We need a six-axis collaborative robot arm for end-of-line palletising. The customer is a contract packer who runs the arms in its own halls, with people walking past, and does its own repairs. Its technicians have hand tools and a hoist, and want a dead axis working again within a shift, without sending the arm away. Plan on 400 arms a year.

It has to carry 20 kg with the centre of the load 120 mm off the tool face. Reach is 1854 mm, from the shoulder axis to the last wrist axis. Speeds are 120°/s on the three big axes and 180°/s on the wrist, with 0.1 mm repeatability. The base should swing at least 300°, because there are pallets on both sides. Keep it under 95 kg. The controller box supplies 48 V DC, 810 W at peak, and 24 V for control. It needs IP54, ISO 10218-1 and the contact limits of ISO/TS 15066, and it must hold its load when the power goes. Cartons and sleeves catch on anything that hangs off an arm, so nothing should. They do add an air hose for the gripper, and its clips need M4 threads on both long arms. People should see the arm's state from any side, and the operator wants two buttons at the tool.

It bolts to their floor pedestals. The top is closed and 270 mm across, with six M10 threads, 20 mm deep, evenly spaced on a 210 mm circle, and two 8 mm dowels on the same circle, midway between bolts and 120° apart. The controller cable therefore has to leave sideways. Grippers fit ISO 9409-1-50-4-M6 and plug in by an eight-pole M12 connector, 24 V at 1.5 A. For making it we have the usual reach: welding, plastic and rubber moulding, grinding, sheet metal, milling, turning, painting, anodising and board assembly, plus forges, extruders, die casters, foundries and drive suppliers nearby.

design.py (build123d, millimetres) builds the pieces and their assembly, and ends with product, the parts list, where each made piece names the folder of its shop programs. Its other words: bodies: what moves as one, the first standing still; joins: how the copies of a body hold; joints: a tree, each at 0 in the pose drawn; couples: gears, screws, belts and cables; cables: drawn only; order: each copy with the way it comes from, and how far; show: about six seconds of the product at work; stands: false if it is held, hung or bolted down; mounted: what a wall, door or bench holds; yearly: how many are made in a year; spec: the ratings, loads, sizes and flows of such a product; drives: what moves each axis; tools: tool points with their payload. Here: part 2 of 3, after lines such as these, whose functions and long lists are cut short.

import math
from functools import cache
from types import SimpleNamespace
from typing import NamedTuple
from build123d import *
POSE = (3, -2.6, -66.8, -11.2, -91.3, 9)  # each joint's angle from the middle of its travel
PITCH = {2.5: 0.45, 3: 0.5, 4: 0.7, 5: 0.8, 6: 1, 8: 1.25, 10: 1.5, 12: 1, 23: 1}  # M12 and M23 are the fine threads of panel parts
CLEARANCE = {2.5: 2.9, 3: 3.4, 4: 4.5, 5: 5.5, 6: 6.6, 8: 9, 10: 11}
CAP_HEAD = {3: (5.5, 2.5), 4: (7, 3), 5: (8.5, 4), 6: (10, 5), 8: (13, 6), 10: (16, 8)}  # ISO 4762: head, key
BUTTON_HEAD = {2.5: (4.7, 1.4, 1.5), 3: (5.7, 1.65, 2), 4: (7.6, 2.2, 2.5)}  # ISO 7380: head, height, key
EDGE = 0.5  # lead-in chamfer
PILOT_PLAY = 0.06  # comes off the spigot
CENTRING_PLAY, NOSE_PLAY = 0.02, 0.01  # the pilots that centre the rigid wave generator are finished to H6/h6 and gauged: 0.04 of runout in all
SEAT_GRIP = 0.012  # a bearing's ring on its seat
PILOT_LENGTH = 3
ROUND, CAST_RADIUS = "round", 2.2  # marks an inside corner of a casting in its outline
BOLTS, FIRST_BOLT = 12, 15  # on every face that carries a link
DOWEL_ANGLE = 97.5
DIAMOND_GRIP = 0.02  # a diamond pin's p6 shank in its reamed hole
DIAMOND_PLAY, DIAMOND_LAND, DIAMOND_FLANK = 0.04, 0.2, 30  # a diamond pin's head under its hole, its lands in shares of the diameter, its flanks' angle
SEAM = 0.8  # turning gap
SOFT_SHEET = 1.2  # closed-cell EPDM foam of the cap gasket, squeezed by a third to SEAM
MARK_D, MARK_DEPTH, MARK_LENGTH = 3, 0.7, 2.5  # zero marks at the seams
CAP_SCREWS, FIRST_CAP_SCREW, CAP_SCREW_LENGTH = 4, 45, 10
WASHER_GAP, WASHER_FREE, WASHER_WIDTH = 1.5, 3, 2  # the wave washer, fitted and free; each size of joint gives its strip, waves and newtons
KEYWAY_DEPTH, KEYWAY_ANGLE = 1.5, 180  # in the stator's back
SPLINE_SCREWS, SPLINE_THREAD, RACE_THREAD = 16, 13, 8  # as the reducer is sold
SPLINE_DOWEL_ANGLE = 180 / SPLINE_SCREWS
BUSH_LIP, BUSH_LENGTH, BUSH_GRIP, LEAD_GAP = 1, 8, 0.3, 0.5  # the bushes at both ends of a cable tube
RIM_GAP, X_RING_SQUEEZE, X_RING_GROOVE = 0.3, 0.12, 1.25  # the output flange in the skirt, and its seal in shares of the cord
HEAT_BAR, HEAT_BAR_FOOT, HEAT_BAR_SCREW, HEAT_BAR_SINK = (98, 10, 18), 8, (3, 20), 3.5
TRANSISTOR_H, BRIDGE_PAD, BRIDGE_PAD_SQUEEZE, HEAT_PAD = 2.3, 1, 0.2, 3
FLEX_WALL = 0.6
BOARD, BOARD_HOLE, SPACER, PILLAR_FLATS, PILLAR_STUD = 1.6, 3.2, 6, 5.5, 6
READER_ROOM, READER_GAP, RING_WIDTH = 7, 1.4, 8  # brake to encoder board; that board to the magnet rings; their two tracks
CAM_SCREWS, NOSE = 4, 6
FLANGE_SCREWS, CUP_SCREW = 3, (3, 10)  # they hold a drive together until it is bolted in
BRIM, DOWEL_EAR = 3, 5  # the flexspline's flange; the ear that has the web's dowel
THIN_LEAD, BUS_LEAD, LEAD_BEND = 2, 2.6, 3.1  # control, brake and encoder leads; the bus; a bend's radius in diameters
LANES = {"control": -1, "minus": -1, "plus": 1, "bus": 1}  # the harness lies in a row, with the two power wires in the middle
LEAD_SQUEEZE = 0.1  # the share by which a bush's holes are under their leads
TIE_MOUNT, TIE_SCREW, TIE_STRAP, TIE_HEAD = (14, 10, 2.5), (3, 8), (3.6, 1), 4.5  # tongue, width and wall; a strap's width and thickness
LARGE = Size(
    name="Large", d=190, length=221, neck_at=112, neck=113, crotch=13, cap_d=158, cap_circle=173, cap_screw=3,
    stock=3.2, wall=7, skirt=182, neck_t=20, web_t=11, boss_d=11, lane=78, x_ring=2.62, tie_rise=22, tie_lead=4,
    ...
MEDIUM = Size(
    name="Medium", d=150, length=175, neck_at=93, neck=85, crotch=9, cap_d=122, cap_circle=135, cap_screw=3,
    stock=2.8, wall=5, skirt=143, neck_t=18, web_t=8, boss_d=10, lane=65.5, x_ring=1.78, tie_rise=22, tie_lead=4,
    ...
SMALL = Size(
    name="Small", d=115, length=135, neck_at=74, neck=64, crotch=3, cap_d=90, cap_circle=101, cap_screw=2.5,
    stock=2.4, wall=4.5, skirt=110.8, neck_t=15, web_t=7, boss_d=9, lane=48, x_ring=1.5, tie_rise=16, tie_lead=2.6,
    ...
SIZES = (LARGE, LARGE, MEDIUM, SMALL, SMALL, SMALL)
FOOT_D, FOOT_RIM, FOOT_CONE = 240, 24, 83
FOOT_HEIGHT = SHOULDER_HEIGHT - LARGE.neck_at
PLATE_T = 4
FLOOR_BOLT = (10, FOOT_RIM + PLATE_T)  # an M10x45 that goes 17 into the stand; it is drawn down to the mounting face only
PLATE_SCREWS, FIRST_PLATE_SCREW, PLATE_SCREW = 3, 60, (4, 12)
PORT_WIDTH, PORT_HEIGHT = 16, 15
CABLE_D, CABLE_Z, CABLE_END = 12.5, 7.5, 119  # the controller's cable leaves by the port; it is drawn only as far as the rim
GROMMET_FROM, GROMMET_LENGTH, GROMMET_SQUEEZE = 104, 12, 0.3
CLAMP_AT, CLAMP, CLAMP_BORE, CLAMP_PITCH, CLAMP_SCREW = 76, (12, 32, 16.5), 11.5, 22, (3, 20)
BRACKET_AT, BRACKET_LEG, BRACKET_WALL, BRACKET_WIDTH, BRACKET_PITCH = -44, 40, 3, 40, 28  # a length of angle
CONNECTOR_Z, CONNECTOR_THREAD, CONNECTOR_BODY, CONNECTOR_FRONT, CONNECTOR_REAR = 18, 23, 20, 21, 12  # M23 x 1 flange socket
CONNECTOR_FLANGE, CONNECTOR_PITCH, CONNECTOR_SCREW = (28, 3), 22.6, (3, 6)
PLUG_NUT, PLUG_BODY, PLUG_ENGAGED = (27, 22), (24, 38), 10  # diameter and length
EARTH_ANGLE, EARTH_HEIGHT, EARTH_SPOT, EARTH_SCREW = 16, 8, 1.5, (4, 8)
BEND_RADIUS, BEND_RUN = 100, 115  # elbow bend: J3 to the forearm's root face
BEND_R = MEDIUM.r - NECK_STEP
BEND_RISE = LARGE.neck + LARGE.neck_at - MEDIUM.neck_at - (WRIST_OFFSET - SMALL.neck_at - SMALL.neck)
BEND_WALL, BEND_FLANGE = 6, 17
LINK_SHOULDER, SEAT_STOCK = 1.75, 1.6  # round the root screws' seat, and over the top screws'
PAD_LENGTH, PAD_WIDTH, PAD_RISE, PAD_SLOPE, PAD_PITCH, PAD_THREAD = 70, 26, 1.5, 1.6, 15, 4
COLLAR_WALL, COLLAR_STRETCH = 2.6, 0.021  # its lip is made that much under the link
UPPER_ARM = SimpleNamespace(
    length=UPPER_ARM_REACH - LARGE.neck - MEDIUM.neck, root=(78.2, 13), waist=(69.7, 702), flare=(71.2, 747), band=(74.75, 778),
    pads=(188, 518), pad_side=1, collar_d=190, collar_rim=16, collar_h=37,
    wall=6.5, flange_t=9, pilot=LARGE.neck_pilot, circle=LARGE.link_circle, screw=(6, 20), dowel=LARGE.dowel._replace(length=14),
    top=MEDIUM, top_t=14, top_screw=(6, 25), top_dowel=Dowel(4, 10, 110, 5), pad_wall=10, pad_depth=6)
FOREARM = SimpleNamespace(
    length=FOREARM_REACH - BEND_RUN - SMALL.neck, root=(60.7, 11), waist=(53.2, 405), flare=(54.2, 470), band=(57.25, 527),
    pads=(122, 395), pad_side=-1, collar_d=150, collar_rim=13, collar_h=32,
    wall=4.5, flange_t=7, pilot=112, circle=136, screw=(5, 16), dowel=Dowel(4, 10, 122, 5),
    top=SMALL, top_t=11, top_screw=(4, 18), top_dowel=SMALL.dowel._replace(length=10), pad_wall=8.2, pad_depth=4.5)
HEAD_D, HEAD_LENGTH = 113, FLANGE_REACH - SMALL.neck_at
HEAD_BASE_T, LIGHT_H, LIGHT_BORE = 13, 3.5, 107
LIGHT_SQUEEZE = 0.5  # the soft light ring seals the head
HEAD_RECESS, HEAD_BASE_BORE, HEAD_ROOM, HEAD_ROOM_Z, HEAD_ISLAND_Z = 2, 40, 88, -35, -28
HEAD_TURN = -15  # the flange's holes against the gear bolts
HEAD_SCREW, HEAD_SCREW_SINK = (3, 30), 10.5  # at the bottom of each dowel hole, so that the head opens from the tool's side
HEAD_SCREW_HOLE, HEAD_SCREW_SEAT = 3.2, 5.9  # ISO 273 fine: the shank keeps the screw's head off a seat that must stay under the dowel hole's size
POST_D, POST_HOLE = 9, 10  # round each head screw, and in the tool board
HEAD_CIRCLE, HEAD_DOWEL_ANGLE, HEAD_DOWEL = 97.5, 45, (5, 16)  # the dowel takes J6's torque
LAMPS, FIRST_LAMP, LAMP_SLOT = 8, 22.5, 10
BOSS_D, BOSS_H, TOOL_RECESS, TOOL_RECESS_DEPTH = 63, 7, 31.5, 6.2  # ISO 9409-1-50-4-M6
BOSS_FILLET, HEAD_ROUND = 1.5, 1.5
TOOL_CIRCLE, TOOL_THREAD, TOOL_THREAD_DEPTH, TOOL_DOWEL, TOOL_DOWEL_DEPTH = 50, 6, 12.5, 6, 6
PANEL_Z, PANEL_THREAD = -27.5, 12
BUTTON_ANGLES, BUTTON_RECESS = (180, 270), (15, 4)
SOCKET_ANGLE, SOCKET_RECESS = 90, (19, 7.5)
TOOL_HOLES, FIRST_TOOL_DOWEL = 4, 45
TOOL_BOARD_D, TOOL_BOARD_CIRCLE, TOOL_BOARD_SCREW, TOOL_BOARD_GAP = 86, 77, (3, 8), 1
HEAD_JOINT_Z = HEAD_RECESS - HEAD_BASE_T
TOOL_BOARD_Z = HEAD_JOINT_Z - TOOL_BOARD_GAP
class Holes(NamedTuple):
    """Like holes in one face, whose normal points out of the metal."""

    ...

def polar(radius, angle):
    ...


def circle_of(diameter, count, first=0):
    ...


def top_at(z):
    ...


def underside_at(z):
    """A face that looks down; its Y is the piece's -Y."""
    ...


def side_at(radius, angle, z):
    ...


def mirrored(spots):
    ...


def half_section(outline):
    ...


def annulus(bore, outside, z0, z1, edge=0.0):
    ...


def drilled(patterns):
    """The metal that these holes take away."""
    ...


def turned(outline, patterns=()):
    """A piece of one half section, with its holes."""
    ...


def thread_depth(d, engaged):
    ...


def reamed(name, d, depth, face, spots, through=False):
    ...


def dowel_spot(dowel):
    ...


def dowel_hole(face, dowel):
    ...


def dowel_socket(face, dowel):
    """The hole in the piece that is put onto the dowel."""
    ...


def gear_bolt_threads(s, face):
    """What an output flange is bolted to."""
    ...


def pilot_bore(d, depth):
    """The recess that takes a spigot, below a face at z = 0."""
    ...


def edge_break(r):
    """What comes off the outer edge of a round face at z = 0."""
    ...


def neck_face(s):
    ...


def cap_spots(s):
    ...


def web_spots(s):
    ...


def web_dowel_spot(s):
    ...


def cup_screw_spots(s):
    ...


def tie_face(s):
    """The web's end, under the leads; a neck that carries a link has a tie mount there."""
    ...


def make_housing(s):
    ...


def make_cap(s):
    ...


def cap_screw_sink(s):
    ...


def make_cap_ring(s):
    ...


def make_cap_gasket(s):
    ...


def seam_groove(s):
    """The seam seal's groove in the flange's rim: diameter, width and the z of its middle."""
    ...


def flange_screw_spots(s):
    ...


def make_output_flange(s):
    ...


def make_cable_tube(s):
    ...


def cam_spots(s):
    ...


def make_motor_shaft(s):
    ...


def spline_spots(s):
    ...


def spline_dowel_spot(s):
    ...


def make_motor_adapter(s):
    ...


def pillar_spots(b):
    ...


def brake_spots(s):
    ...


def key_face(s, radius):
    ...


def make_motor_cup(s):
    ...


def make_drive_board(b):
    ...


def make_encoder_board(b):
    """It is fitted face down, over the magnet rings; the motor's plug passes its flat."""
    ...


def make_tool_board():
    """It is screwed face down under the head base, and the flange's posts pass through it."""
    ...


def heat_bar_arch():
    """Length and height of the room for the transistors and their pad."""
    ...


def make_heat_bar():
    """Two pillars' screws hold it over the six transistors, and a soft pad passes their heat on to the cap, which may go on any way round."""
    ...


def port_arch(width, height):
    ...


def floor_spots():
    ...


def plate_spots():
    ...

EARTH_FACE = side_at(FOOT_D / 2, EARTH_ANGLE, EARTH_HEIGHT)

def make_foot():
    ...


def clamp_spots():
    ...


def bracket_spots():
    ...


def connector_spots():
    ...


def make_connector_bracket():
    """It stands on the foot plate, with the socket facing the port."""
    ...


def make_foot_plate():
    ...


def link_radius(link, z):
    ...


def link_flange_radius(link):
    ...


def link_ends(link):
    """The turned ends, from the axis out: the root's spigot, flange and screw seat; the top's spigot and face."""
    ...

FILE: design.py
def link_skin(link, root, top):
    """The outside between two ends: long taper, flare and band, and the pads."""
    with BuildPart() as skin:
        with BuildSketch(Plane.XZ):
            with BuildLine():
                Polyline(link.band, *reversed(top), *root, link.root, link.waist)
                ThreePointArc(link.waist, link.flare, link.band)
            make_face()
        revolve(axis=Axis.Z)
        for z in link.pads:
            face = pad_face(link, z)
            with BuildSketch(face.offset(-6)):
                RectangleRounded(PAD_LENGTH + 12 * PAD_SLOPE, PAD_WIDTH + 6 * PAD_SLOPE, 8)
            with BuildSketch(face):
                RectangleRounded(PAD_LENGTH, PAD_WIDTH, 4)
            loft()
    return skin.part


def pad_face(link, z):
    return side_at(link_radius(link, z) + PAD_RISE, 90 * link.pad_side, z)


def link_bores(link):
    """Diameters of the root's mouth, the top's throat and the top screws' seat."""
    return link.pilot - 12, link.top.neck_pilot - 12, link.top.link_circle + CAP_HEAD[link.top_screw[0]][0] + 2


def link_room(link, past=1.0):
    """The inside as cast."""
    (mouth, throat, _), under, low, high = link_bores(link), link.length - link.top_t - SEAT_STOCK, -PILOT_LENGTH - past, link.length + PILOT_LENGTH + past
    (r0, z0), (r1, z1), (r2, z2) = link.root, link.waist, link.flare
    return [(0, low), (mouth / 2, low), (mouth / 2, link.flange_t), (r0 - link.wall - 0.3, z0 + 25), (r1 - link.wall, z1), (r2 - link.wall, z2),
            (r2 - link.wall + 1.5, under, 2), (throat / 2, under), (throat / 2, high), (0, high)]


def link_core(link, past=1.0):
    """The wall is thicker behind each pad, so that its threads stay blind and let no water in."""
    with BuildPart() as core:
        revolve(half_section(link_room(link, past)), Axis.Z)
        for z in link.pads:
            face = pad_face(link, z)
            with BuildSketch(face.offset(-link.pad_wall)):
                RectangleRounded(2 * PAD_PITCH + 10, 10, 4)
            with BuildSketch(face.offset(-3)):
                RectangleRounded(2 * PAD_PITCH + 34, 34, 12)
            loft(mode=Mode.SUBTRACT)
    return core.part


def link_holes(link):
    root, top, d = underside_at(0), top_at(link.length), link.screw[0]
    return dict(
        root=[Holes("flange screw holes", "drill", CLEARANCE[d], link.flange_t, root, circle_of(link.circle, BOLTS), True), dowel_socket(root, link.dowel)],
        top=[Holes("top screw holes", "drill", CLEARANCE[link.top_screw[0]], link.top_t, top, circle_of(link.top.link_circle, BOLTS), True), dowel_socket(top, link.top_dowel)],
        pads=[Holes("pad threads", "tap", PAD_THREAD, link.pad_depth, pad_face(link, z), [(k * PAD_PITCH, 0) for k in (-1, 0, 1)]) for z in link.pads])


def link_body(link):
    (_, throat, seat), under = link_bores(link), link.length - link.top_t
    with BuildPart() as body:
        add(link_skin(link, *link_ends(link)))
        add(link_core(link), mode=Mode.SUBTRACT)
        revolve(half_section(annulus(throat - 2, seat, under - 2 * SEAT_STOCK, under)), Axis.Z, mode=Mode.SUBTRACT)
        add(drilled(sum(link_holes(link).values(), [])), mode=Mode.SUBTRACT)
    return body.part


def make_upper_arm():
    return link_body(UPPER_ARM)


def make_forearm():
    return link_body(FOREARM)


def collar_outline(link):
    outside, inside = link.collar_d / 2, link_flange_radius(link) - 0.15
    lip, rim = link_radius(link, link.collar_h), link.collar_rim
    grip = lip * (1 - COLLAR_STRETCH)
    return [(inside, 0, 0.4), (outside, 0, 0.4), (outside, rim + 0.8), (lip + COLLAR_WALL + 0.4, link.collar_h), (grip, link.collar_h), (grip, link.collar_h - 1.5), (lip + 1, link.collar_h - 2.5), (inside, rim - 0.4)]


def make_collar(link):
    return turned(collar_outline(link))


BEND_FACE = Plane((BEND_RUN, 0, -BEND_RISE), x_dir=(0, 0, -1), z_dir=(1, 0, 0))


def bend_tube(radius, before=0.0, after=0.0):
    """A round bar along the bend's middle line, run on past both faces."""
    with BuildPart() as tube:
        with BuildLine(Plane.XZ):
            FilletPolyline((0, before), (0, -BEND_RISE), (BEND_RUN + after, -BEND_RISE), radius=BEND_RADIUS)
        with BuildSketch(top_at(before)):
            Circle(radius)
        sweep()
    return tube.part


def bend_room(past=1.0):
    """The inside, with a flange at each end."""
    with BuildPart() as room:
        add(bend_tube(BEND_R - BEND_WALL))
        for face in (Plane.XY, BEND_FACE):
            with BuildSketch(face.offset(-BEND_FLANGE)):
                Circle(MEDIUM.r + 5)
            extrude(amount=BEND_FLANGE + 1, mode=Mode.SUBTRACT)
        fillet(room.faces().filter_by(GeomType.PLANE).edges(), CAST_RADIUS)
        for face, pilot in ((Plane.XY, MEDIUM.pilot), (BEND_FACE, FOREARM.pilot)):
            with BuildSketch(face.offset(past)):
                Circle(pilot / 2 - 3)
            extrude(amount=-past - BEND_FLANGE - 1)
    return room.part


def bend_holes():
    d, length = FOREARM.screw
    return dict(
        joint=gear_bolt_threads(MEDIUM, Plane.XY),
        forearm=[Holes("flange screw threads", "tap", d, thread_depth(d, length - FOREARM.flange_t), BEND_FACE, circle_of(FOREARM.circle, BOLTS)), dowel_hole(BEND_FACE, FOREARM.dowel)])


def make_elbow_bend():
    with BuildPart() as bend:
        add(bend_tube(BEND_R))
        add(bend_room(), mode=Mode.SUBTRACT)
        for face, pilot in ((Plane.XY, MEDIUM.pilot), (BEND_FACE, FOREARM.pilot)):
            with Locations(face):
                add(turned(pilot_bore(pilot, PILOT_LENGTH + 1)), mode=Mode.SUBTRACT)
                add(turned(edge_break(BEND_R)), mode=Mode.SUBTRACT)
        add(drilled(sum(bend_holes().values(), [])), mode=Mode.SUBTRACT)
    return bend.part


# ================================================================ tool head
def head_base_outline():
    pilot, recess, floor = SMALL.pilot / 2, LIGHT_BORE / 2, HEAD_JOINT_Z
    return [(HEAD_BASE_BORE / 2, floor, EDGE), (recess, floor), (recess, -HEAD_BASE_T, EDGE), (HEAD_D / 2, -HEAD_BASE_T, 0.3), (HEAD_D / 2, 0, 0.3),
            (pilot, 0, EDGE), (pilot, -PILOT_LENGTH - 1), (HEAD_BASE_BORE / 2, -PILOT_LENGTH - 1, EDGE)]


def head_spots(turn=0):
    return circle_of(TOOL_CIRCLE, TOOL_HOLES, FIRST_TOOL_DOWEL + turn)


def tool_board_spots(turn=0):
    return circle_of(TOOL_BOARD_CIRCLE, TOOL_HOLES, FIRST_TOOL_DOWEL + turn)


def head_base_holes():
    t, (threads, dowel), (d, length) = -HEAD_JOINT_Z, gear_bolt_threads(SMALL, Plane.XY), TOOL_BOARD_SCREW
    return dict(
        top=[threads._replace(depth=t, through=True), dowel,
             reamed("head dowel hole", HEAD_DOWEL[0], t, Plane.XY, [polar(HEAD_CIRCLE / 2, HEAD_DOWEL_ANGLE + HEAD_TURN)], True),
             Holes("head screw threads", "tap", HEAD_SCREW[0], t - PILOT_LENGTH - 1, top_at(-PILOT_LENGTH - 1), head_spots(HEAD_TURN), True),
             Holes("zero mark", "spot", MARK_D, MARK_LENGTH, Plane.XY, [polar((HEAD_D + MARK_D) / 2 - MARK_DEPTH, 180 + HEAD_TURN)])],
        under=[Holes("board screw threads", "tap", d, thread_depth(d, length - BOARD - TOOL_BOARD_GAP), underside_at(HEAD_JOINT_Z), mirrored(tool_board_spots(HEAD_TURN)))])


def make_head_base():
    return turned(head_base_outline(), sum(head_base_holes().values(), []))


def light_ring_outline():
    return annulus(LIGHT_BORE, HEAD_D, -HEAD_BASE_T - LIGHT_H - LIGHT_SQUEEZE / 2, -HEAD_BASE_T + LIGHT_SQUEEZE / 2)


def make_light_ring():
    """Translucent silicone, squeezed by an eighth between head base and flange."""
    return turned(light_ring_outline())


def tool_flange_outline():
    top, step, face, end = HEAD_JOINT_Z, -HEAD_BASE_T - LIGHT_H, BOSS_H - HEAD_LENGTH, -HEAD_LENGTH
    spigot, boss = (LIGHT_BORE - PILOT_PLAY) / 2, BOSS_D / 2
    return [(0, end + TOOL_RECESS_DEPTH), (TOOL_RECESS / 2, end + TOOL_RECESS_DEPTH), (TOOL_RECESS / 2, end, EDGE), (boss, end, EDGE), (boss, face),
            (HEAD_D / 2, face), (HEAD_D / 2, step, 0.3), (spigot, step), (spigot, top, EDGE), (HEAD_ROOM / 2, top, EDGE), (HEAD_ROOM / 2, HEAD_ISLAND_Z), (0, HEAD_ISLAND_Z)]


def panel_face(angle):
    return side_at(HEAD_D / 2, angle, PANEL_Z)


def tool_flange_holes():
    top, face, wall = top_at(HEAD_JOINT_Z), underside_at(-HEAD_LENGTH), (HEAD_D - HEAD_ROOM) / 2 + 1
    panels = [("button", angle, BUTTON_RECESS) for angle in BUTTON_ANGLES] + [("socket", SOCKET_ANGLE, SOCKET_RECESS)]
    return dict(
        top=[Holes("head screw holes", "drill", HEAD_SCREW_HOLE, HEAD_LENGTH + HEAD_JOINT_Z - HEAD_SCREW_SINK, top, head_spots(), True),
             reamed("head dowel hole", HEAD_DOWEL[0], HEAD_DOWEL[1] / 2, top, [polar(HEAD_CIRCLE / 2, HEAD_DOWEL_ANGLE)])],
        face=[Holes("tool threads", "tap", TOOL_THREAD, TOOL_THREAD_DEPTH, face, circle_of(TOOL_CIRCLE, TOOL_HOLES)),
              Holes("head screw seats", "spot", HEAD_SCREW_SEAT, HEAD_SCREW_SINK, face, head_spots()),
              reamed("tool dowel holes", TOOL_DOWEL, TOOL_DOWEL_DEPTH, face, head_spots())],
        side=[Holes(f"{name} thread", "tap", PANEL_THREAD, wall, panel_face(angle), [(0, 0)], True, seat) for name, angle, seat in panels])


def make_tool_flange():
    with BuildPart() as flange:
        revolve(half_section(tool_flange_outline()), Axis.Z)
        for k, radius in ((0, BOSS_FILLET), (-1, HEAD_ROUND)):
            shoulder = flange.edges().filter_by(GeomType.CIRCLE).filter_by_position(Axis.Z, BOSS_H - HEAD_LENGTH - 0.1, BOSS_H - HEAD_LENGTH + 0.1)
            fillet(shoulder.sort_by(SortBy.RADIUS)[k], radius)
        # a channel for the buttons' and the socket's bodies
        revolve(half_section(annulus(BOSS_D, HEAD_ROOM, HEAD_ROOM_Z, HEAD_ISLAND_Z)), Axis.Z, mode=Mode.SUBTRACT)
        # the posts end level with the spigot, so that the screws clamp through metal
        with BuildSketch(top_at(HEAD_ISLAND_Z)):
            with Locations(*head_spots()):
                Circle(POST_D / 2)
        extrude(amount=HEAD_JOINT_Z - HEAD_ISLAND_Z)
        # a slot leads each lamp's light to the ring
        with BuildSketch(top_at(-HEAD_BASE_T - LIGHT_H)):
            with PolarLocations(HEAD_CIRCLE / 2, LAMPS, FIRST_LAMP):
                Rectangle(HEAD_D - HEAD_ROOM, LAMP_SLOT)
        extrude(amount=LIGHT_H + HEAD_RECESS, mode=Mode.SUBTRACT)
        add(drilled(sum(tool_flange_holes().values(), [])), mode=Mode.SUBTRACT)
    return flange.part


# ================================================================ bought parts
def hex_socket(z, key, depth):
    with BuildPart(mode=Mode.PRIVATE) as socket:
        with BuildSketch(top_at(z)):
            RegularPolygon(key / 2, 6, major_radius=False)
        extrude(amount=-depth)
    return socket.part


def screw_of(outline, top, key, depth):
    with BuildPart() as screw:
        revolve(half_section(outline), Axis.Z)
        add(hex_socket(top, key, depth), mode=Mode.SUBTRACT)
    return screw.part


@cache
def make_cap_screw(d, length):
    head, key = CAP_HEAD[d]
    return screw_of([(0, -length), (d / 2, -length, 0.6 * PITCH[d]), (d / 2, 0), (head / 2, 0), (head / 2, d, d / 12), (0, d)], d, key, 0.55 * d)


@cache
def make_button_screw(d, length):
    head, high, key = BUTTON_HEAD[d]
    crown = [(head / 2, 0.15 * high), (0.455 * head, 0.4 * high), (0.2 * head + 0.1, high), (0, high)]
    return screw_of([(0, -length), (d / 2, -length, 0.6 * PITCH[d]), (d / 2, 0), (head / 2, 0), *crown], high, key, 0.7 * high)


def make_set_screw(d, length):
    return screw_of([(0, -length), (d / 2, -length, 0.6 * PITCH[d]), (d / 2, 0), (0, 0)], 0, d / 2, 0.6 * d)


def make_countersunk_screw(d, length):
    return screw_of([(0, -length), (d / 2, -length, 0.6 * PITCH[d]), (d / 2, -0.62 * d), (1.12 * d, 0), (0, 0)], 0, BUTTON_HEAD[d][2], 0.42 * d)


@cache
def make_dowel(d, length):
    return turned([(0, 0), (d / 2, 0, d / 10), (d / 2, length, d / 10), (0, length)])


def make_diamond_pin(d, length, shank_d, shank):
    """Its round shank is pressed in. Its head bears on two lands along Y, so it clocks a piece and leaves it 0.1 each way along X, toward the pilot."""
    r, (x, y) = (d - DIAMOND_PLAY) / 2, polar(1, 90 - DIAMOND_FLANK)
    land, seat = DIAMOND_LAND * d / 2, (shank_d + DIAMOND_GRIP) / 2
    tip = math.sqrt(r**2 - land**2) + land * y / x
    with BuildPart() as pin:
        revolve(half_section([(0, 0), (seat, 0, d / 10), (seat, shank), (r, shank), (r, length, d / 10), (0, length)]), Axis.Z)
        with BuildSketch(top_at(shank)):
            Circle(d)
            Polygon((tip * x / y, 0), (0, tip), (-tip * x / y, 0), (0, -tip), mode=Mode.SUBTRACT)
        extrude(amount=length - shank, mode=Mode.SUBTRACT)
    return pin.part


def make_washer(bore, outside, thickness):
    return turned(annulus(bore, outside, 0, thickness))


def make_pillar(length):
    with BuildPart() as pillar:
        with BuildSketch():
            RegularPolygon(PILLAR_FLATS / 2, 6, major_radius=False)
        extrude(amount=length)
        Cylinder(3 / 2, PILLAR_STUD, align=(Align.CENTER, Align.CENTER, Align.MAX))
        with Locations(top_at(length)):
            Hole(3 / 2, pillar_thread(length))
    return pillar.part


def pillar_thread(length):
    return min(length - 1.2, 7)


def make_flexspline(s):
    """The hat of the strain wave gear, without its teeth"""
    pilot, r, brim = s.gear_pilot / 2, s.pitch_d / 2, s.flange_t + BRIM
    outline = [(pilot, s.flange_t, EDGE), (s.gear_d / 2, s.flange_t), (s.gear_d / 2, brim), (r, brim), (r, s.z_adapter - 0.5),
               (r - FLEX_WALL, s.z_adapter - 0.5), (r - FLEX_WALL, brim - FLEX_WALL), (pilot, brim - FLEX_WALL)]
    return turned(outline, [Holes("bolt holes", "drill", CLEARANCE[s.screw], BRIM, top_at(brim), circle_of(s.gear_circle, BOLTS, FIRST_BOLT), True),
                            Holes("screw holes", "drill", CLEARANCE[s.flange_screw[0]], BRIM, top_at(brim), flange_screw_spots(s), True),
                            Holes("dowel hole", "ream", s.dowel.d, BRIM, top_at(brim), dowel_spot(s.dowel), True)])


def roller_track(s, play):
    """The vee between the two races, from the bottom up; the crossed rollers are left out"""
    r, z = s.race_split / 2 + play, s.flange_t + (BRIM + s.race_h) / 2
    return [(r, z - 2), (r + 2, z), (r, z + 2)]


def make_outer_race(s):
    r, low = s.race_split / 2 + 0.05, s.flange_t + BRIM
    outline = [(r, low), *roller_track(s, 0.05), (r, s.z_spline), (s.gear_d / 2, s.z_spline, 0.3), (s.gear_d / 2, low)]
    return turned(outline, [Holes("bolt holes", "drill", CLEARANCE[s.screw], s.race_h, top_at(s.z_spline), circle_of(s.gear_circle, BOLTS, FIRST_BOLT), True),
                            Holes("threads", "spot", s.flange_screw[0], RACE_THREAD, underside_at(low), mirrored(flange_screw_spots(s))),
                            Holes("room for the dowel's end", "spot", s.dowel.d + 0.2, s.dowel.length - s.dowel.depth - low + EDGE, underside_at(low), mirrored(dowel_spot(s.dowel)))])


def make_inner_race(s):
    r, low, bore = s.race_split / 2, s.flange_t + BRIM + 1, s.pitch_d / 2 + 1.5
    outline = [(bore, low), (r, low), *roller_track(s, 0), (r, s.z_spline), (bore, s.z_spline)]
    return turned(outline, [Holes("threads", "spot", s.screw, SPLINE_THREAD, top_at(s.z_spline), spline_spots(s))])


def make_circular_spline(s):
    (ring, cord), bore, outside = s.o_ring, s.pitch_d / 2 + 0.1, (s.spline_d - CENTRING_PLAY) / 2
    inner, outer, floor = (ring - 0.4 * cord) / 2, (ring + 2.4 * cord) / 2, s.z_adapter - 0.78 * cord
    outline = [(bore, s.z_spline), (outside, s.z_spline), (outside, s.z_adapter, EDGE), (outer, s.z_adapter), (outer, floor), (inner, floor), (inner, s.z_adapter), (bore, s.z_adapter)]
    return turned(outline, [Holes("screw holes", "drill", CLEARANCE[s.screw], s.spline_h, top_at(s.z_adapter), spline_spots(s), True),
                            Holes("dowel hole", "ream", s.spline_dowel[0], s.spline_h, top_at(s.z_adapter), spline_dowel_spot(s), True)])


def make_wave_generator(s):
    """The solid oval cam in its thin ball bearing, bored and drilled to order; drawn round and as one"""
    outline = annulus(s.cam_bore, s.pitch_d - 2 * FLEX_WALL - 0.1, s.z_cam, s.z_shaft, EDGE)
    return turned(outline, [Holes("screw holes", "drill", CLEARANCE[s.cam_screw[0]], s.z_shaft - s.z_cam, top_at(s.z_shaft), cam_spots(s), True)])


def make_o_ring(bore, cord):
    with BuildPart() as ring:
        Torus((bore + cord) / 2, cord / 2)
    return ring.part


def make_lip_seal(shaft, outside, width):
    r, rim, lip = shaft / 2, outside / 2 + 0.05, shaft / 2 - 0.15
    return turned([(r + 0.5, width), (rim, width, EDGE), (rim, 0, EDGE), (rim - 1.2, 0), (rim - 1.2, width - 1.2), (r + 1.2, width - 1.2), (r + 1.2, 1.1), (lip, 1.1), (lip, 1.8)])

def make_seam_seal(s):
    """A greased X-ring; it sits in the output flange's rim, and the housing's skirt turns on its two outer lips."""
    (groove, _, z), cord = seam_groove(s), s.x_ring
    with BuildPart() as ring:
        with BuildSketch(Plane.XZ):
            with Locations((groove / 2 + (1 - X_RING_SQUEEZE) * cord / 2, z)):
                Rectangle(0.7 * cord, 0.7 * cord)
                with GridLocations(0.6 * cord, 0.6 * cord, 2, 2):
                    Circle(0.2 * cord)
        revolve(axis=Axis.Z)
    return ring.part


def ball_track(sizes, play):
    """Where a bearing's two rings meet; balls, cage and seals are left out"""
    bore, outside, width = sizes
    r = bore / 2 + 0.16 * (outside - bore) + play
    return [(r, 0), (r, width / 2 - 1), (r + 1, width / 2), (r, width / 2 + 1), (r, width)]


def make_inner_ring(sizes):
    return turned([(sizes[0] / 2, sizes[2], 0.4), (sizes[0] / 2, 0, 0.4), *ball_track(sizes, 0)])


def make_outer_ring(sizes):
    return turned([(sizes[1] / 2, sizes[2], 0.4), (sizes[1] / 2, 0, 0.4), *ball_track(sizes, 0.05)])


def make_snap_ring(s):
    groove, width, thickness = s.snap_ring
    with BuildPart() as ring:
        revolve(half_section(annulus(groove - 2 * width, groove, 0, thickness)), Axis.Z, 345)
    return ring.part


def make_wave_washer(s):
    """It springs out against its bore, and stays there while the cup is lowered; its gap is left out"""
    strip, waves, _ = s.washer
    rise, angles = (WASHER_GAP - strip) / 2, range(0, 360, 10)
    edges = [Edge.make_spline([(*polar(d / 2, a), rise + polar(rise, waves * a)[0]) for a in angles], periodic=True) for d in (s.rear[1] - 2 * WASHER_WIDTH, s.rear[1] + 2 * SEAT_GRIP)]
    with BuildPart() as washer:
        extrude(Face.make_surface_from_curves(*edges), amount=strip, dir=(0, 0, 1))
    return washer.part


def lead_size(lane, power):
    """A lead's diameter, where the power wires have this one."""
    return {"control": THIN_LEAD, "bus": BUS_LEAD}.get(lane, power)


def lane_offset(lane, power):
    inner = (power + LEAD_GAP) / 2
    return LANES[lane] * (inner if lane in ("minus", "plus") else 2 * inner + (lead_size(lane, power) + LEAD_GAP) / 2)


def lead_holes(s, top, depth):
    return [Holes("lead hole", "drill", (1 - LEAD_SQUEEZE) * lead_size(lane, s.lead), depth, top_at(top), [(0, -lane_offset(lane, s.lead))], True) for lane in LANES]


def make_tube_bush(s):
    """It grips the leads at the output, so that they twist only inside the tube; the slits that let them in are left out"""
    r = (s.tube[1] + BUSH_GRIP) / 2
    outline = [(0, -BUSH_LIP), (r + BUSH_LIP, -BUSH_LIP), (r + BUSH_LIP, 0), (r, 0), (r, BUSH_LENGTH, EDGE), (0, BUSH_LENGTH)]
    return turned(outline, lead_holes(s, BUSH_LENGTH, BUSH_LENGTH + BUSH_LIP))


def make_board_bush(s):
    """It holds the leads in the board, so that they don't twist at their plugs; the slits that let them in are left out"""
    r = (s.boards.drive_hole + BUSH_GRIP) / 2
    lip, top = s.boards.drive_hole / 2 + BUSH_LIP, BOARD + BUSH_LIP
    return turned([(0, -BUSH_LIP), (lip, -BUSH_LIP, EDGE), (lip, 0), (r, 0), (r, BOARD), (lip, BOARD), (lip, top, EDGE), (0, top)], lead_holes(s, top, top + BUSH_LIP))


def make_tie_mount(s):
    """Its foot is screwed to the web's end, and its tongue lies under the leads; a barb keeps the tie on."""
    length, width, wall = TIE_MOUNT
    with BuildPart() as mount:
        with BuildSketch():
            Circle(width / 2)
            Rectangle(s.tie_rise, width, align=(Align.MIN, Align.CENTER))
            Circle(CLEARANCE[TIE_SCREW[0]] / 2, mode=Mode.SUBTRACT)
        extrude(amount=wall)
        with Locations((s.tie_rise, 0, 0)):
            Box(wall, width, length, align=(Align.MAX, Align.CENTER, Align.MIN))
        with Locations((s.tie_rise, 0, length)):
            Box(wall + TIE_STRAP[1], width, wall, align=(Align.MAX, Align.CENTER, Align.MAX))
    return mount.part


def make_cable_tie(s):
    """Drawn tight round the mount's tongue and the row of leads."""
    (length, _, wall), (strap, thickness), lead = TIE_MOUNT, TIE_STRAP, (1 - LEAD_SQUEEZE) * s.tie_lead
    left, right = (-lane_offset(lane, s.tie_lead) - LANES[lane] * lead_size(lane, s.tie_lead) / 2 for lane in ("control", "bus"))
    with BuildPart() as tie:
        with BuildSketch(top_at(length - wall - strap)):
            with Locations((s.tie_rise + lead + thickness, 0)):
                Rectangle(TIE_HEAD, TIE_HEAD, align=(Align.MIN, Align.CENTER))
            with Locations((s.tie_rise + (lead - wall) / 2, (left + right) / 2)):
                RectangleRounded(lead + wall + 2 * thickness, left - right + 2 * thickness, 0.3 + thickness)
                RectangleRounded(lead + wall, left - right, 0.3, mode=Mode.SUBTRACT)
        extrude(amount=strap)
    return tie.part


def make_heat_pad(thickness):
    with BuildPart() as pad:
        with BuildSketch():
            Rectangle(heat_bar_arch()[0] - 4, HEAT_BAR[1])
        extrude(amount=thickness)
    return pad.part


def make_stator(s):
    outside, bore, top = s.stator_d / 2, s.stator_bore / 2, s.z_stack_top + s.winding
    outline = [(bore, s.z_stack), (bore + 1, s.z_stack), (bore + 1, s.z_stator, 1.5), (outside - 2, s.z_stator, 1.5), (outside - 2, s.z_stack), (outside, s.z_stack),
               (outside, s.z_stack_top, EDGE), (outside - 2, s.z_stack_top), (outside - 2, top, 1), (bore + 1, top, 1.5), (bore + 1, s.z_stack_top), (bore, s.z_stack_top)]
    with BuildPart() as stator:
        revolve(half_section(outline), Axis.Z)
        with BuildSketch(key_face(s, outside)):
            Rectangle(s.stack + 2, s.key_screw[0] + 0.1)
        extrude(amount=-KEYWAY_DEPTH, mode=Mode.SUBTRACT)
    return stator.part


def make_rotor(s):
    bore, hub, outside = s.rotor_seat / 2, ball_track(s.front, 0)[0][0] - 0.2, s.stator_bore / 2 - 0.6
    return turned([(bore, s.z_rotor, EDGE), (hub, s.z_rotor), (hub, s.z_stack), (outside, s.z_stack, EDGE), (outside, s.z_stack_top, EDGE), (bore, s.z_stack_top, EDGE)])


def make_brake(s):
    """Counter plate, armature and coil body, round the slot in which the disc runs."""
    bore, slot, r, z = s.rear[0] / 2 + 4, s.brake_circle / 2 - 3.5, s.brake_d / 2, s.z_brake
    outline = [(bore, z), (r, z, EDGE), (r, s.z_rings, EDGE), (bore, s.z_rings), (bore, z + 4.7), (slot, z + 4.7), (slot, z + 2), (bore, z + 2)]
    return turned(outline, [Holes("screw holes", "drill", CLEARANCE[s.brake_screw[0]], s.brake_h, top_at(s.z_rings), brake_spots(s), True)])


def make_brake_disc(s):
    hub, r, z = s.rear[0] / 2 + 2.5, s.brake_circle / 2 - 4.5, s.z_brake
    with BuildPart() as disc:
        revolve(half_section([(0, z + 0.5), (hub, z + 0.5), (hub, z + 2.1), (r, z + 2.1), (r, z + 4.6), (hub, z + 4.6), (hub, s.z_rings - 5.5), (0, s.z_rings - 5.5)]), Axis.Z)
        with BuildSketch(top_at(z)):
            Circle((s.rear[0] - 1 + PILOT_PLAY) / 2)
            Rectangle(s.flats + PILOT_PLAY, s.rear[0], mode=Mode.INTERSECT)
        extrude(amount=s.brake_h, mode=Mode.SUBTRACT)
    return disc.part


def make_motor_ring(s):
    """Both rings bear two fine tracks of poles, which differ by one pair and so give the angle over a whole turn. Their fields die out within 2 mm."""
    bore, inner, z, top = s.ring_seat / 2, s.boards.motor_track - RING_WIDTH / 2, s.z_rings, s.z_reader - READER_GAP
    return turned([(bore, z - 5, EDGE), (bore + 2.5, z - 5), (bore + 2.5, z + 0.6), (inner + 1.2, z + 0.6), (inner + 1.2, z + 2.8),
                   (inner + RING_WIDTH, z + 2.8), (inner + RING_WIDTH, top), (inner, top), (inner, z + 2), (bore, z + 2)])


def make_output_ring(s):
    bore, outer, z, top = (s.tube[0] - 1) / 2, s.boards.output_track + RING_WIDTH / 2, s.z_rings, s.z_reader - READER_GAP
    return turned([(bore, z + 2.8, 0.1), (outer, z + 2.8), (outer, top), (bore + 2.5, top), (bore + 2.5, z + 10, 0.3), (bore, z + 10)])


def make_base_connector():
    """A keyed M23 flange socket: two power contacts, two control poles and the four of the bus. Key and contacts are left out"""
    (side, thickness), r = CONNECTOR_FLANGE, CONNECTOR_THREAD / 2
    with BuildPart() as connector:
        revolve(half_section([(0, -CONNECTOR_REAR), (CONNECTOR_BODY / 2, -CONNECTOR_REAR, EDGE), (CONNECTOR_BODY / 2, 0), (r, 0), (r, CONNECTOR_FRONT, EDGE), (0, CONNECTOR_FRONT)]), Axis.Z)
        with BuildSketch():
            RectangleRounded(side, side, 2.5)
            with Locations(*connector_spots()):
                Circle(CLEARANCE[CONNECTOR_SCREW[0]] / 2, mode=Mode.SUBTRACT)
        extrude(amount=thickness)
    return connector.part


def make_base_plug():
    """Its coupling nut is screwed onto the socket."""
    (nut, length), (body, more), r = PLUG_NUT, PLUG_BODY, CONNECTOR_THREAD / 2
    return turned([(0, PLUG_ENGAGED), (r, PLUG_ENGAGED), (r, 0, EDGE), (nut / 2, 0, EDGE), (nut / 2, length, EDGE), (body / 2, length), (body / 2, length + more, 3), (0, length + more)])


def make_controller_cable():
    """From the plug down to the clamp in two like bends, and straight on through the port."""
    plug, clamp = BRACKET_AT + CONNECTOR_FRONT - PLUG_ENGAGED + PLUG_NUT[1] + PLUG_BODY[1], CLAMP_AT - CLAMP[0] / 2
    middle = ((plug + clamp) / 2, (CONNECTOR_Z + CABLE_Z) / 2)
    with BuildPart() as cable:
        with BuildLine(Plane.XZ):
            TangentArc((plug, CONNECTOR_Z), middle, tangent=(1, 0))
            TangentArc((clamp, CABLE_Z), middle, tangent=(-1, 0))
            Line((clamp, CABLE_Z), (CABLE_END, CABLE_Z))
        with BuildSketch(side_at(plug, 0, CONNECTOR_Z)):
            Circle(CABLE_D / 2)
        sweep()
    return cable.part


def make_clamp_half(low, high):
    """Screwed shut, the two halves squeeze the cable's jacket, and keep pull and twist off the plug."""
    with BuildPart() as half:
        with BuildSketch(top_at(low)):
            with Locations((CLAMP_AT, 0)):
                RectangleRounded(*CLAMP[:2], 2)
            with Locations(*clamp_spots()):
                Circle(CLEARANCE[CLAMP_SCREW[0]] / 2, mode=Mode.SUBTRACT)
        extrude(amount=high - low)
        with BuildSketch(side_at(CLAMP_AT, 0, CABLE_Z)):
            Circle(CLAMP_BORE / 2)
        extrude(amount=CLAMP[0], both=True, mode=Mode.SUBTRACT)
    return half.part


def make_port_grommet():
    """Foot and plate squeeze it onto the cable; the slit that lets the cable in is left out"""
    with BuildPart() as grommet:
        extrude(Pos(GROMMET_FROM, 0, -GROMMET_SQUEEZE) * port_arch(PORT_WIDTH + 2 * GROMMET_SQUEEZE, PORT_HEIGHT + 2 * GROMMET_SQUEEZE), amount=GROMMET_LENGTH, dir=(1, 0, 0))
        with BuildSketch(side_at(GROMMET_FROM, 0, CABLE_Z)):
            Circle((CABLE_D - GROMMET_SQUEEZE) / 2)
        extrude(amount=GROMMET_LENGTH, mode=Mode.SUBTRACT)
    return grommet.part


def make_button():
    r, depth = BUTTON_RECESS[0] / 2 - 0.4, BUTTON_RECESS[1]
    return turned([(0, -12), (4, -12), (4, -10), (PANEL_THREAD / 2, -10, EDGE), (PANEL_THREAD / 2, 0), (r, 0), (r, depth - 1.5, EDGE), (r - 2, depth - 1.5), (r - 2, depth - 0.6, EDGE), (0, depth - 0.6)])


def make_tool_socket():
    """M12, A-coded, eight poles (IEC 61076-2-101); the key and the thread for the plug's nut are left out"""
    high = SOCKET_RECESS[1] - 0.5
    with BuildPart() as socket:
        revolve(half_section([(0, -9), (4, -9), (4, -6.5), (PANEL_THREAD / 2, -6.5, EDGE), (PANEL_THREAD / 2, 0), (7.5, 0), (7.5, high, EDGE), (6, high), (6, 1), (4, 1), (4, high - 1), (0, high - 1)]), Axis.Z)
        with BuildSketch(top_at(high - 1)):
            with Locations((0, 0), *circle_of(5.5, 7)):
                Circle(0.45)
        extrude(amount=-4, mode=Mode.SUBTRACT)
    return socket.part


# ================================================================ where everything stands
FLIP = Rot(180, 0, 0)


def spin(angle):
    return Rot(0, 0, angle)


def neck_of(s):
    return neck_face(s).location


# OUTPUT[k] is the face against which joint k turns, HOUSING[k] its housing
FOOT_AT = Pos(0, 0, PLATE_T) * spin(-POSE[0])
OUTPUT, HOUSING = [None] * 6, [None] * 6
OUTPUT[0] = FOOT_AT * Pos(0, 0, FOOT_HEIGHT)
HOUSING[0] = OUTPUT[0] * spin(180 + POSE[0])
OUTPUT[1] = HOUSING[0] * neck_of(LARGE)
HOUSING[1] = OUTPUT[1] * spin(POSE[1])
UPPER_ARM_AT = HOUSING[1] * neck_of(LARGE)
HOUSING[2] = UPPER_ARM_AT * Pos(0, 0, UPPER_ARM.length) * FLIP * neck_of(MEDIUM).inverse()
OUTPUT[2] = HOUSING[2] * spin(180 + POSE[2])
FOREARM_AT = OUTPUT[2] * BEND_FACE.location
HOUSING[3] = FOREARM_AT * Pos(0, 0, FOREARM.length) * FLIP * neck_of(SMALL).inverse()
OUTPUT[3] = HOUSING[3] * spin(POSE[3])
HOUSING[4] = OUTPUT[3] * neck_of(SMALL).inverse()
OUTPUT[4] = HOUSING[4] * spin(POSE[4])
HOUSING[5] = OUTPUT[4] * neck_of(SMALL).inverse()
OUTPUT[5] = HOUSING[5] * spin(POSE[5] - HEAD_TURN)
TOOL_AT = OUTPUT[5] * spin(HEAD_TURN)
# The row of leads at each output, which lies untwisted at mid-travel: the outputs of J1 and J3 then stand half a turn from their housings
LEADS = [OUTPUT[k] * spin(turn) for k, turn in enumerate((180, 0, 180, 0, 0, HEAD_TURN))]
TIED = {"Upper arm": (1, 2), "Forearm": (3,)}  # the joints in whose necks a link's leads are tied
CONNECTOR_AT = FOOT_AT * side_at(BRACKET_AT, 0, CONNECTOR_Z).location

LINKS = ("foot", "shoulder", "upper arm", "forearm", "wrist 1", "wrist 2", "tool head")
AXES = ("J1 base", "J2 shoulder", "J3 elbow", "J4 wrist 1", "J5 wrist 2", "J6 wrist 3")
HOUSING_LINK, OUTPUT_LINK = (1, 2, 2, 3, 4, 5), (0, 1, 3, 4, 5, 6)


def at(z, spots=((0, 0),)):
    return [Pos(x, y, z) for x, y in spots]


def dowel_at(dowel):
    return Pos(*dowel_spot(dowel)[0], -dowel.depth) * spin(DOWEL_ANGLE)


def dowel_entry(d, length):
    return {"bought": f"ISO2338 {d}x{length}"}


def diamond_entry(d, length, shank_d, shank):
    return {"bought": f"diamond locating pin {d}x{length}, hardened, round shank {shank_d} p6 x {shank}, head e8", "material": "bearing steel 100Cr6", "finish": "steel"}


def socket_screw(d, length):
    return {"bought": f"ISO4762 M{d}x{length}"}


def thread(d, start, end, male=False):
    return {"male": male, "d": d, "pitch": PITCH[d], "from": list(start), "to": list(end)}


def made(folder, material, finish):
    return {"folder": folder, "material": material, "finish": finish}


def pillar_entry(length):
    threads = [thread(3, (0, 0, length), (0, 0, length - pillar_thread(length))), thread(3, (0, 0, 0), (0, 0, -PILLAR_STUD), True)]
    return {"bought": f"hexagon spacer M3x{length}, male and female", "material": "brass C360", "finish": "brass", "threads": threads}


WHITE, GREY, BRIGHT = "#ececec paint", "#6e6f71 paint", "aluminium"
CAST, BAR, SHEET, ANGLE = "aluminium A356", "aluminium 6061-T6", "aluminium 5052-H32", "aluminium 6063-T6"


@cache
def joint_parts(s):
    """All pieces of one joint: what carries each, how it is built, its places, and its entry in the product."""
    b, size, here = s.boards, s.name.lower(), at(0)
    pillar, pillars = s.brake_h + READER_ROOM, pillar_spots(s.boards)
    spline_pin = (*s.spline_dowel, s.adapter_t)  # its head is a shoulder under the adapter, so it cannot walk into the motor

    def gear(k, **more):
        """The reducer is sold as one unit; its mass is shared out among its five parts"""
        name = f"strain wave reducer {s.gear}, with crossed roller bearing, {s.peak} N m peak"
        return {"bought": name, "material": "bearing steel 100Cr6", "finish": "steel", "grams": s.gear_grams[k], **more}

    def motor(k, finish):
        return {"bought": f"frameless servo motor {s.stator_d}x{s.stack}, 48 V {s.motor}, with thermistor", "material": "electrical steel M270-35A", "finish": finish, "grams": s.motor_grams[k]}

    def brake(k):
        return {"bought": f"spring-applied brake {s.brake}", "material": "steel C45", "finish": "blackened steel", "grams": s.brake_grams[k]}

    def bearing(k):
        return {"bought": "ball bearing {}-{}, {}x{}x{}".format(s.bearings[k], ("2RS", "2RS", "ZZ")[k], *(s.front, s.rear, s.steady)[k]), "material": "bearing steel 100Cr6", "finish": "steel"}

    def rubber(name):
        return {"bought": name, "material": "rubber NBR", "finish": "black rubber"}

    def shaft_seal(sizes):
        return rubber("shaft seal {}x{}x{}, FKM".format(*sizes)) | {"material": "rubber"}

    def magnet(bore):
        return {"bought": f"multipole nonius encoder ring on hub, bore {bore}", "material": BAR, "finish": "dark grey plastic"}

    def gap_pad(thickness):
        return {"bought": f"self-adhesive insulating thermal gap pad, {thickness} thick, 6 W/mK", "material": "silicone", "finish": "grey rubber"}

    spline_threads = [thread(s.screw, (x, y, s.z_spline), (x, y, s.z_spline - SPLINE_THREAD)) for x, y in spline_spots(s)]
    race_threads = [thread(s.flange_screw[0], (x, y, s.flange_t + BRIM), (x, y, s.flange_t + BRIM + RACE_THREAD)) for x, y in flange_screw_spots(s)]
    rows = {
        "flange dowel": ("output", lambda: make_diamond_pin(*s.dowel.pin), [dowel_at(s.dowel)], diamond_entry(*s.dowel.pin)),
        "output flange": ("output", lambda: make_output_flange(s), here, made(f"{size}_output_flange", s.flange_metal, "blackened steel" if "steel" in s.flange_metal else BRIGHT)),
        "cable tube": ("output", lambda: make_cable_tube(s), here, made(f"{size}_cable_tube", "case-hardening steel 16MnCr5", "blackened steel")),
        "tube bush": ("leads", lambda: make_tube_bush(s), at(-PILOT_LENGTH), rubber(f"split cable grommet for a {s.tube[1]} bore, 2 x {s.lead}, {BUS_LEAD} and {THIN_LEAD}")),
        "seam seal": ("output", lambda: make_seam_seal(s), here, rubber(f"X-ring {math.floor(seam_groove(s)[0] - 1)}x{s.x_ring}")),
        "flexspline": ("output", lambda: make_flexspline(s), here, gear(0)),
        "outer race": ("output", lambda: make_outer_race(s), here, gear(1, threads=race_threads)),
        "flange screw": ("output", lambda: make_countersunk_screw(*s.flange_screw), [place * FLIP for place in at(0, flange_screw_spots(s))], {"bought": "ISO10642 M{}x{}".format(*s.flange_screw)}),
        "steady inner ring": ("output", lambda: make_inner_ring(s.steady), at(s.z_steady), bearing(2)),
        "gear bolt": ("output", lambda: make_cap_screw(s.screw, s.gear_bolt), at(s.z_spline, circle_of(s.gear_circle, BOLTS, FIRST_BOLT)), socket_screw(s.screw, s.gear_bolt)),
        "output magnet ring": ("output", lambda: make_output_ring(s), here, magnet(s.tube[0] - 1)),
        "wave generator": ("rotor", lambda: make_wave_generator(s), here, gear(4)),
        "motor shaft": ("rotor", lambda: make_motor_shaft(s), here, made(f"{size}_motor_shaft", "alloy steel 42CrMo4", "blackened steel")),
        "tube seal": ("rotor", lambda: make_lip_seal(*s.tube_seal), at(s.z_shaft - NOSE), shaft_seal(s.tube_seal)),
        "steady outer ring": ("rotor", lambda: make_outer_ring(s.steady), at(s.z_steady), bearing(2)),
        "cam screw": ("rotor", lambda: make_cap_screw(*s.cam_screw), [place * FLIP for place in at(s.z_cam, cam_spots(s))], socket_screw(*s.cam_screw)),
        "front inner ring": ("rotor", lambda: make_inner_ring(s.front), at(s.z_front), bearing(0)),
        "rotor": ("rotor", lambda: make_rotor(s), here, motor(1, "steel")),
        "rear inner ring": ("rotor", lambda: make_inner_ring(s.rear), at(s.z_rear), bearing(1)),
        "brake disc": ("rotor", lambda: make_brake_disc(s), here, brake(1)),
        "motor magnet ring": ("rotor", lambda: make_motor_ring(s), here, magnet(s.ring_seat)),
        "inner race": ("housing", lambda: make_inner_race(s), here, gear(2, threads=spline_threads)),
        "circular spline": ("housing", lambda: make_circular_spline(s), here, gear(3)),
        "spline dowel": ("housing", lambda: make_diamond_pin(*spline_pin), [place * spin(SPLINE_DOWEL_ANGLE) * FLIP for place in at(s.z_cup, spline_dowel_spot(s))], diamond_entry(*spline_pin)),
        "O-ring": ("housing", lambda: make_o_ring(*s.o_ring), at(s.z_adapter - 0.39 * s.o_ring[1]), {"bought": "ORING {}x{}".format(*s.o_ring)}),
        "motor adapter": ("housing", lambda: make_motor_adapter(s), here, made(f"{size}_motor_adapter", BAR, BRIGHT)),
        "shaft seal": ("housing", lambda: make_lip_seal(*s.seal), at(s.z_adapter), shaft_seal(s.seal)),
        "spline screw": ("housing", lambda: make_cap_screw(s.screw, s.spline_screw), at(s.z_spigot - s.screw - EDGE, spline_spots(s)), socket_screw(s.screw, s.spline_screw)),
        "front outer ring": ("housing", lambda: make_outer_ring(s.front), at(s.z_front), bearing(0)),
        "snap ring": ("housing", lambda: make_snap_ring(s), at(s.z_rotor), {"bought": f"snap ring SB {s.front[1]} for bores", "material": "spring steel", "finish": "blackened steel", "flexible": True}),
        "web dowel": ("housing", lambda: make_dowel(*s.web_dowel), at(s.z_cup - s.web_dowel_depth, web_dowel_spot(s)), dowel_entry(*s.web_dowel)),
        "stator": ("housing", lambda: make_stator(s), here, motor(0, "copper")),
        "key screw": ("housing", lambda: make_set_screw(*s.key_screw), [key_face(s, s.stator_d / 2 - KEYWAY_DEPTH + s.key_screw[1]).location], {"bought": "ISO4026 M{}x{}".format(*s.key_screw)}),
        "rear outer ring": ("housing", lambda: make_outer_ring(s.rear), at(s.z_rear), bearing(1)),
        "wave washer": ("housing", lambda: make_wave_washer(s), at(s.z_rear + s.rear[2]), {"bought": f"gap-type wave spring that clings in a {s.rear[1]} bore, {WASHER_FREE} high when free, {s.washer[2]} N at {WASHER_GAP}", "material": "spring steel", "finish": "steel"}),
        "motor cup": ("housing", lambda: make_motor_cup(s), here, made(f"{size}_motor_cup", BAR, BRIGHT)),
        "cup screw": ("housing", lambda: make_cap_screw(*CUP_SCREW), at(s.z_web, cup_screw_spots(s)), socket_screw(*CUP_SCREW)),
        "housing": ("housing", lambda: make_housing(s), here, made(f"{size}_housing", CAST, WHITE)),
        "web screw": ("housing", lambda: make_cap_screw(*s.web_screw), at(s.z_web_top, web_spots(s)), socket_screw(*s.web_screw)),
        "brake": ("housing", lambda: make_brake(s), here, brake(0)),
        "brake screw": ("housing", lambda: make_button_screw(*s.brake_screw), at(s.z_rings, brake_spots(s)), {"bought": "ISO7380 M{}x{}".format(*s.brake_screw)}),
        "pillar": ("housing", lambda: make_pillar(pillar), at(s.z_brake, pillars), pillar_entry(pillar)),
        "encoder board": ("housing", lambda: make_encoder_board(b), [Pos(0, 0, s.z_reader + BOARD) * FLIP], made(f"{b.name.lower()}_encoder_board", "FR4", "green plastic")),
        "board spacer": ("housing", lambda: make_pillar(SPACER), at(s.z_reader + BOARD, pillars), pillar_entry(SPACER)),
        "drive board": ("housing", lambda: make_drive_board(b), at(s.z_drive), made(f"{b.name.lower()}_drive_board", "FR4", "green plastic")),
        "board bush": ("housing", lambda: make_board_bush(s), at(s.z_drive), rubber(f"split cable grommet for a {b.drive_hole} hole, 2 x {s.lead}, {BUS_LEAD} and {THIN_LEAD}")),
        "board screw": ("housing", lambda: make_cap_screw(3, 5), at(s.z_drive + BOARD, pillars[:1] if s is LARGE else pillars), socket_screw(3, 5)),
        "cap gasket": ("housing", lambda: make_cap_gasket(s), at(s.length - (SOFT_SHEET - SEAM) / 2), made(f"{size}_cap_gasket", "foam", "black rubber")),
        "cap": ("housing", lambda: make_cap(s), here, made(f"{size}_cap", SHEET, WHITE)),
        "cap ring": ("housing", lambda: make_cap_ring(s), here, made(f"{size}_cap_ring", BAR, GREY)),
        "cap screw": ("housing", lambda: make_button_screw(s.cap_screw, CAP_SCREW_LENGTH), at(s.z_top - cap_screw_sink(s), cap_spots(s)), {"bought": f"ISO7380 M{s.cap_screw}x{CAP_SCREW_LENGTH}"}),
    }
    if s is LARGE:  # its bridge loses 10 W at full stretch, twice what the board sheds by itself
        foot, row = s.z_drive + BOARD, [(0, b.bridge_row)]
        rows["heat bar"] = ("housing", make_heat_bar, at(foot, row), made(f"{size}_heat_bar", BAR, BRIGHT))
        rows["bridge pad"] = ("housing", lambda: make_heat_pad(BRIDGE_PAD), at(foot + heat_bar_arch()[1] - BRIDGE_PAD, row), gap_pad(BRIDGE_PAD))
        rows["heat pad"] = ("housing", lambda: make_heat_pad(HEAT_PAD), at(foot + HEAT_BAR[2], row), gap_pad(HEAT_PAD))
        rows["heat bar screw"] = ("housing", lambda: make_cap_screw(*HEAT_BAR_SCREW), at(foot + HEAT_BAR[2] - HEAT_BAR_SINK, pillars[1:]), socket_screw(*HEAT_BAR_SCREW))
    family = {"encoder board": b.name, "drive board": b.name, "board spacer": "Joint", "board screw": "Joint", "cup screw": "Joint"}
    return {role: SimpleNamespace(name=f"{family.get(role, s.name)} {role}", side=side, build=build, places=places, entry=entry) for role, (side, build, places, entry) in rows.items()}


def fitted(name):
    """The copies of a joint's piece, from the base out."""
    found = [(k, part) for k, s in enumerate(SIZES) for part in joint_parts(s).values() if part.name == name]
    shape = found[0][1].build()
    return [{"output": OUTPUT, "leads": LEADS}.get(part.side, HOUSING)[k] * place * shape for k, part in found for place in part.places]


def link_screws(link, frame):
    return [frame * place * make_cap_screw(*link.screw) for place in at(link.flange_t, circle_of(link.circle, BOLTS))]


def top_screws(link, frame):
    return [frame * place * FLIP * make_cap_screw(*link.top_screw) for place in at(link.length - link.top_t, circle_of(link.top.link_circle, BOLTS))]


def tie_seat(k):
    return HOUSING[k] * tie_face(SIZES[k]).location


def panel_seat(angle, recess):
    return TOOL_AT * panel_face(angle).offset(-recess[1]).location


EARTH_SEAT = FOOT_AT * EARTH_FACE.offset(-EARTH_SPOT).location
EARTH_WASHER, TOOL_BOARD_SPACER = (4.3, 9, 0.8), (BOARD_HOLE, 7, TOOL_BOARD_GAP)

if __name__ == "__main__":
    assembly = Compound(children=[
        spin(-POSE[0]) * make_foot_plate(),  # Foot plate-1
        FOOT_AT * make_foot(),  # Foot-1
        *[spin(-POSE[0]) * place * FLIP * make_countersunk_screw(*PLATE_SCREW) for place in at(0, mirrored(plate_spots()))],  # Plate screw
        *[FOOT_AT * place * make_cap_screw(*FLOOR_BOLT) for place in at(FOOT_RIM, floor_spots())],  # Floor bolt
        FOOT_AT * Pos(BRACKET_AT, 0) * spin(180) * make_connector_bracket(),  # Connector bracket-1
        *[FOOT_AT * place * make_cap_screw(*CONNECTOR_SCREW) for place in at(BRACKET_WALL, bracket_spots())],  # Bracket screw
        CONNECTOR_AT * make_base_connector(),  # Base connector-1
        *[CONNECTOR_AT * place * make_cap_screw(*CONNECTOR_SCREW) for place in at(CONNECTOR_FLANGE[1], connector_spots())],  # Connector screw
        CONNECTOR_AT * Pos(0, 0, CONNECTOR_FRONT - PLUG_ENGAGED) * make_base_plug(),  # Base plug-1
        FOOT_AT * make_controller_cable(),  # Controller cable-1
        FOOT_AT * make_clamp_half(0, CABLE_Z),  # Cable clamp base-1
        FOOT_AT * make_clamp_half(CABLE_Z, CLAMP[2]),  # Cable clamp top-1
        *[FOOT_AT * place * make_cap_screw(*CLAMP_SCREW) for place in at(CLAMP[2], clamp_spots())],  # Cable clamp screw
        FOOT_AT * make_port_grommet(),  # Port grommet-1
        EARTH_SEAT * make_washer(*EARTH_WASHER),  # Earth washer-1
        EARTH_SEAT * Pos(0, 0, EARTH_WASHER[2]) * make_button_screw(*EARTH_SCREW),  # Earth screw-1
        UPPER_ARM_AT * make_upper_arm(),  # Upper arm-1
        UPPER_ARM_AT * make_collar(UPPER_ARM),  # Shoulder collar-1
        *link_screws(UPPER_ARM, UPPER_ARM_AT),  # Upper arm root screw
        *top_screws(UPPER_ARM, UPPER_ARM_AT),  # Upper arm top screw
        UPPER_ARM_AT * dowel_at(UPPER_ARM.dowel) * make_diamond_pin(*UPPER_ARM.dowel.pin),  # Upper arm root dowel-1
        HOUSING[2] * neck_of(MEDIUM) * dowel_at(UPPER_ARM.top_dowel) * make_diamond_pin(*UPPER_ARM.top_dowel.pin),  # Upper arm top dowel-1
        *[tie_seat(k) * make_tie_mount(SIZES[k]) for k in TIED["Upper arm"]],  # Upper arm tie mount
        *[tie_seat(k) * Pos(0, 0, TIE_MOUNT[2]) * make_cap_screw(*TIE_SCREW) for k in TIED["Upper arm"]],  # Upper arm tie screw
        *[tie_seat(k) * make_cable_tie(SIZES[k]) for k in TIED["Upper arm"]],  # Upper arm cable tie
        OUTPUT[2] * make_elbow_bend(),  # Elbow bend-1
        FOREARM_AT * make_forearm(),  # Forearm-1
        FOREARM_AT * make_collar(FOREARM),  # Elbow collar-1
        *link_screws(FOREARM, FOREARM_AT),  # Forearm root screw
        *top_screws(FOREARM, FOREARM_AT),  # Forearm top screw
        FOREARM_AT * dowel_at(FOREARM.dowel) * make_diamond_pin(*FOREARM.dowel.pin),  # Forearm root dowel-1
        HOUSING[3] * neck_of(SMALL) * dowel_at(FOREARM.top_dowel) * make_diamond_pin(*FOREARM.top_dowel.pin),  # Forearm top dowel-1
        *[tie_seat(k) * make_tie_mount(SIZES[k]) for k in TIED["Forearm"]],  # Forearm tie mount
        *[tie_seat(k) * Pos(0, 0, TIE_MOUNT[2]) * make_cap_screw(*TIE_SCREW) for k in TIED["Forearm"]],  # Forearm tie screw
        *[tie_seat(k) * make_cable_tie(SIZES[k]) for k in TIED["Forearm"]],  # Forearm cable tie
        OUTPUT[5] * make_head_base(),  # Head base-1
        TOOL_AT * make_light_ring(),  # Light ring-1
        TOOL_AT * make_tool_flange(),  # Tool flange-1
        TOOL_AT * Pos(*polar(HEAD_CIRCLE / 2, HEAD_DOWEL_ANGLE), HEAD_JOINT_Z - HEAD_DOWEL[1] / 2) * make_dowel(*HEAD_DOWEL),  # Head dowel-1
        *[TOOL_AT * place * FLIP * make_cap_screw(*HEAD_SCREW) for place in at(HEAD_SCREW_SINK - HEAD_LENGTH, head_spots())],  # Head screw
        TOOL_AT * Pos(0, 0, TOOL_BOARD_Z) * FLIP * make_tool_board(),  # Tool board-1
        *[TOOL_AT * place * make_washer(*TOOL_BOARD_SPACER) for place in at(TOOL_BOARD_Z, tool_board_spots())],  # Tool board spacer
        *[TOOL_AT * place * FLIP * make_cap_screw(*TOOL_BOARD_SCREW) for place in at(TOOL_BOARD_Z - BOARD, tool_board_spots())],  # Tool board screw
        TOOL_AT * Pos(0, 0, TOOL_BOARD_Z - BOARD) * make_board_bush(SMALL),  # Tool board bush-1
        *[panel_seat(angle, BUTTON_RECESS) * make_button() for angle in BUTTON_ANGLES],  # Button
        panel_seat(SOCKET_ANGLE, SOCKET_RECESS) * make_tool_socket(),  # Tool socket-1
        *fitted("Large flange dowel"),  # Large flange dowel
        *fitted("Large output flange"),  # Large output flange

        *fitted("Large cable tube"),  # Large cable tube
        *fitted("Large tube bush"),  # Large tube bush
        *fitted("Large seam seal"),  # Large seam seal
        *fitted("Large flexspline"),  # Large flexspline
        *fitted("Large outer race"),  # Large outer race
        *fitted("Large flange screw"),  # Large flange screw
        *fitted("Large steady inner ring"),  # Large steady inner ring
        *fitted("Large gear bolt"),  # Large gear bolt
        *fitted("Large output magnet ring"),  # Large output magnet ring
        *fitted("Large wave generator"),  # Large wave generator
        *fitted("Large motor shaft"),  # Large motor shaft
        *fitted("Large tube seal"),  # Large tube seal
        *fitted("Large steady outer ring"),  # Large steady outer ring
        *fitted("Large cam screw"),  # Large cam screw
        *fitted("Large front inner ring"),  # Large front inner ring
        *fitted("Large rotor"),  # Large rotor
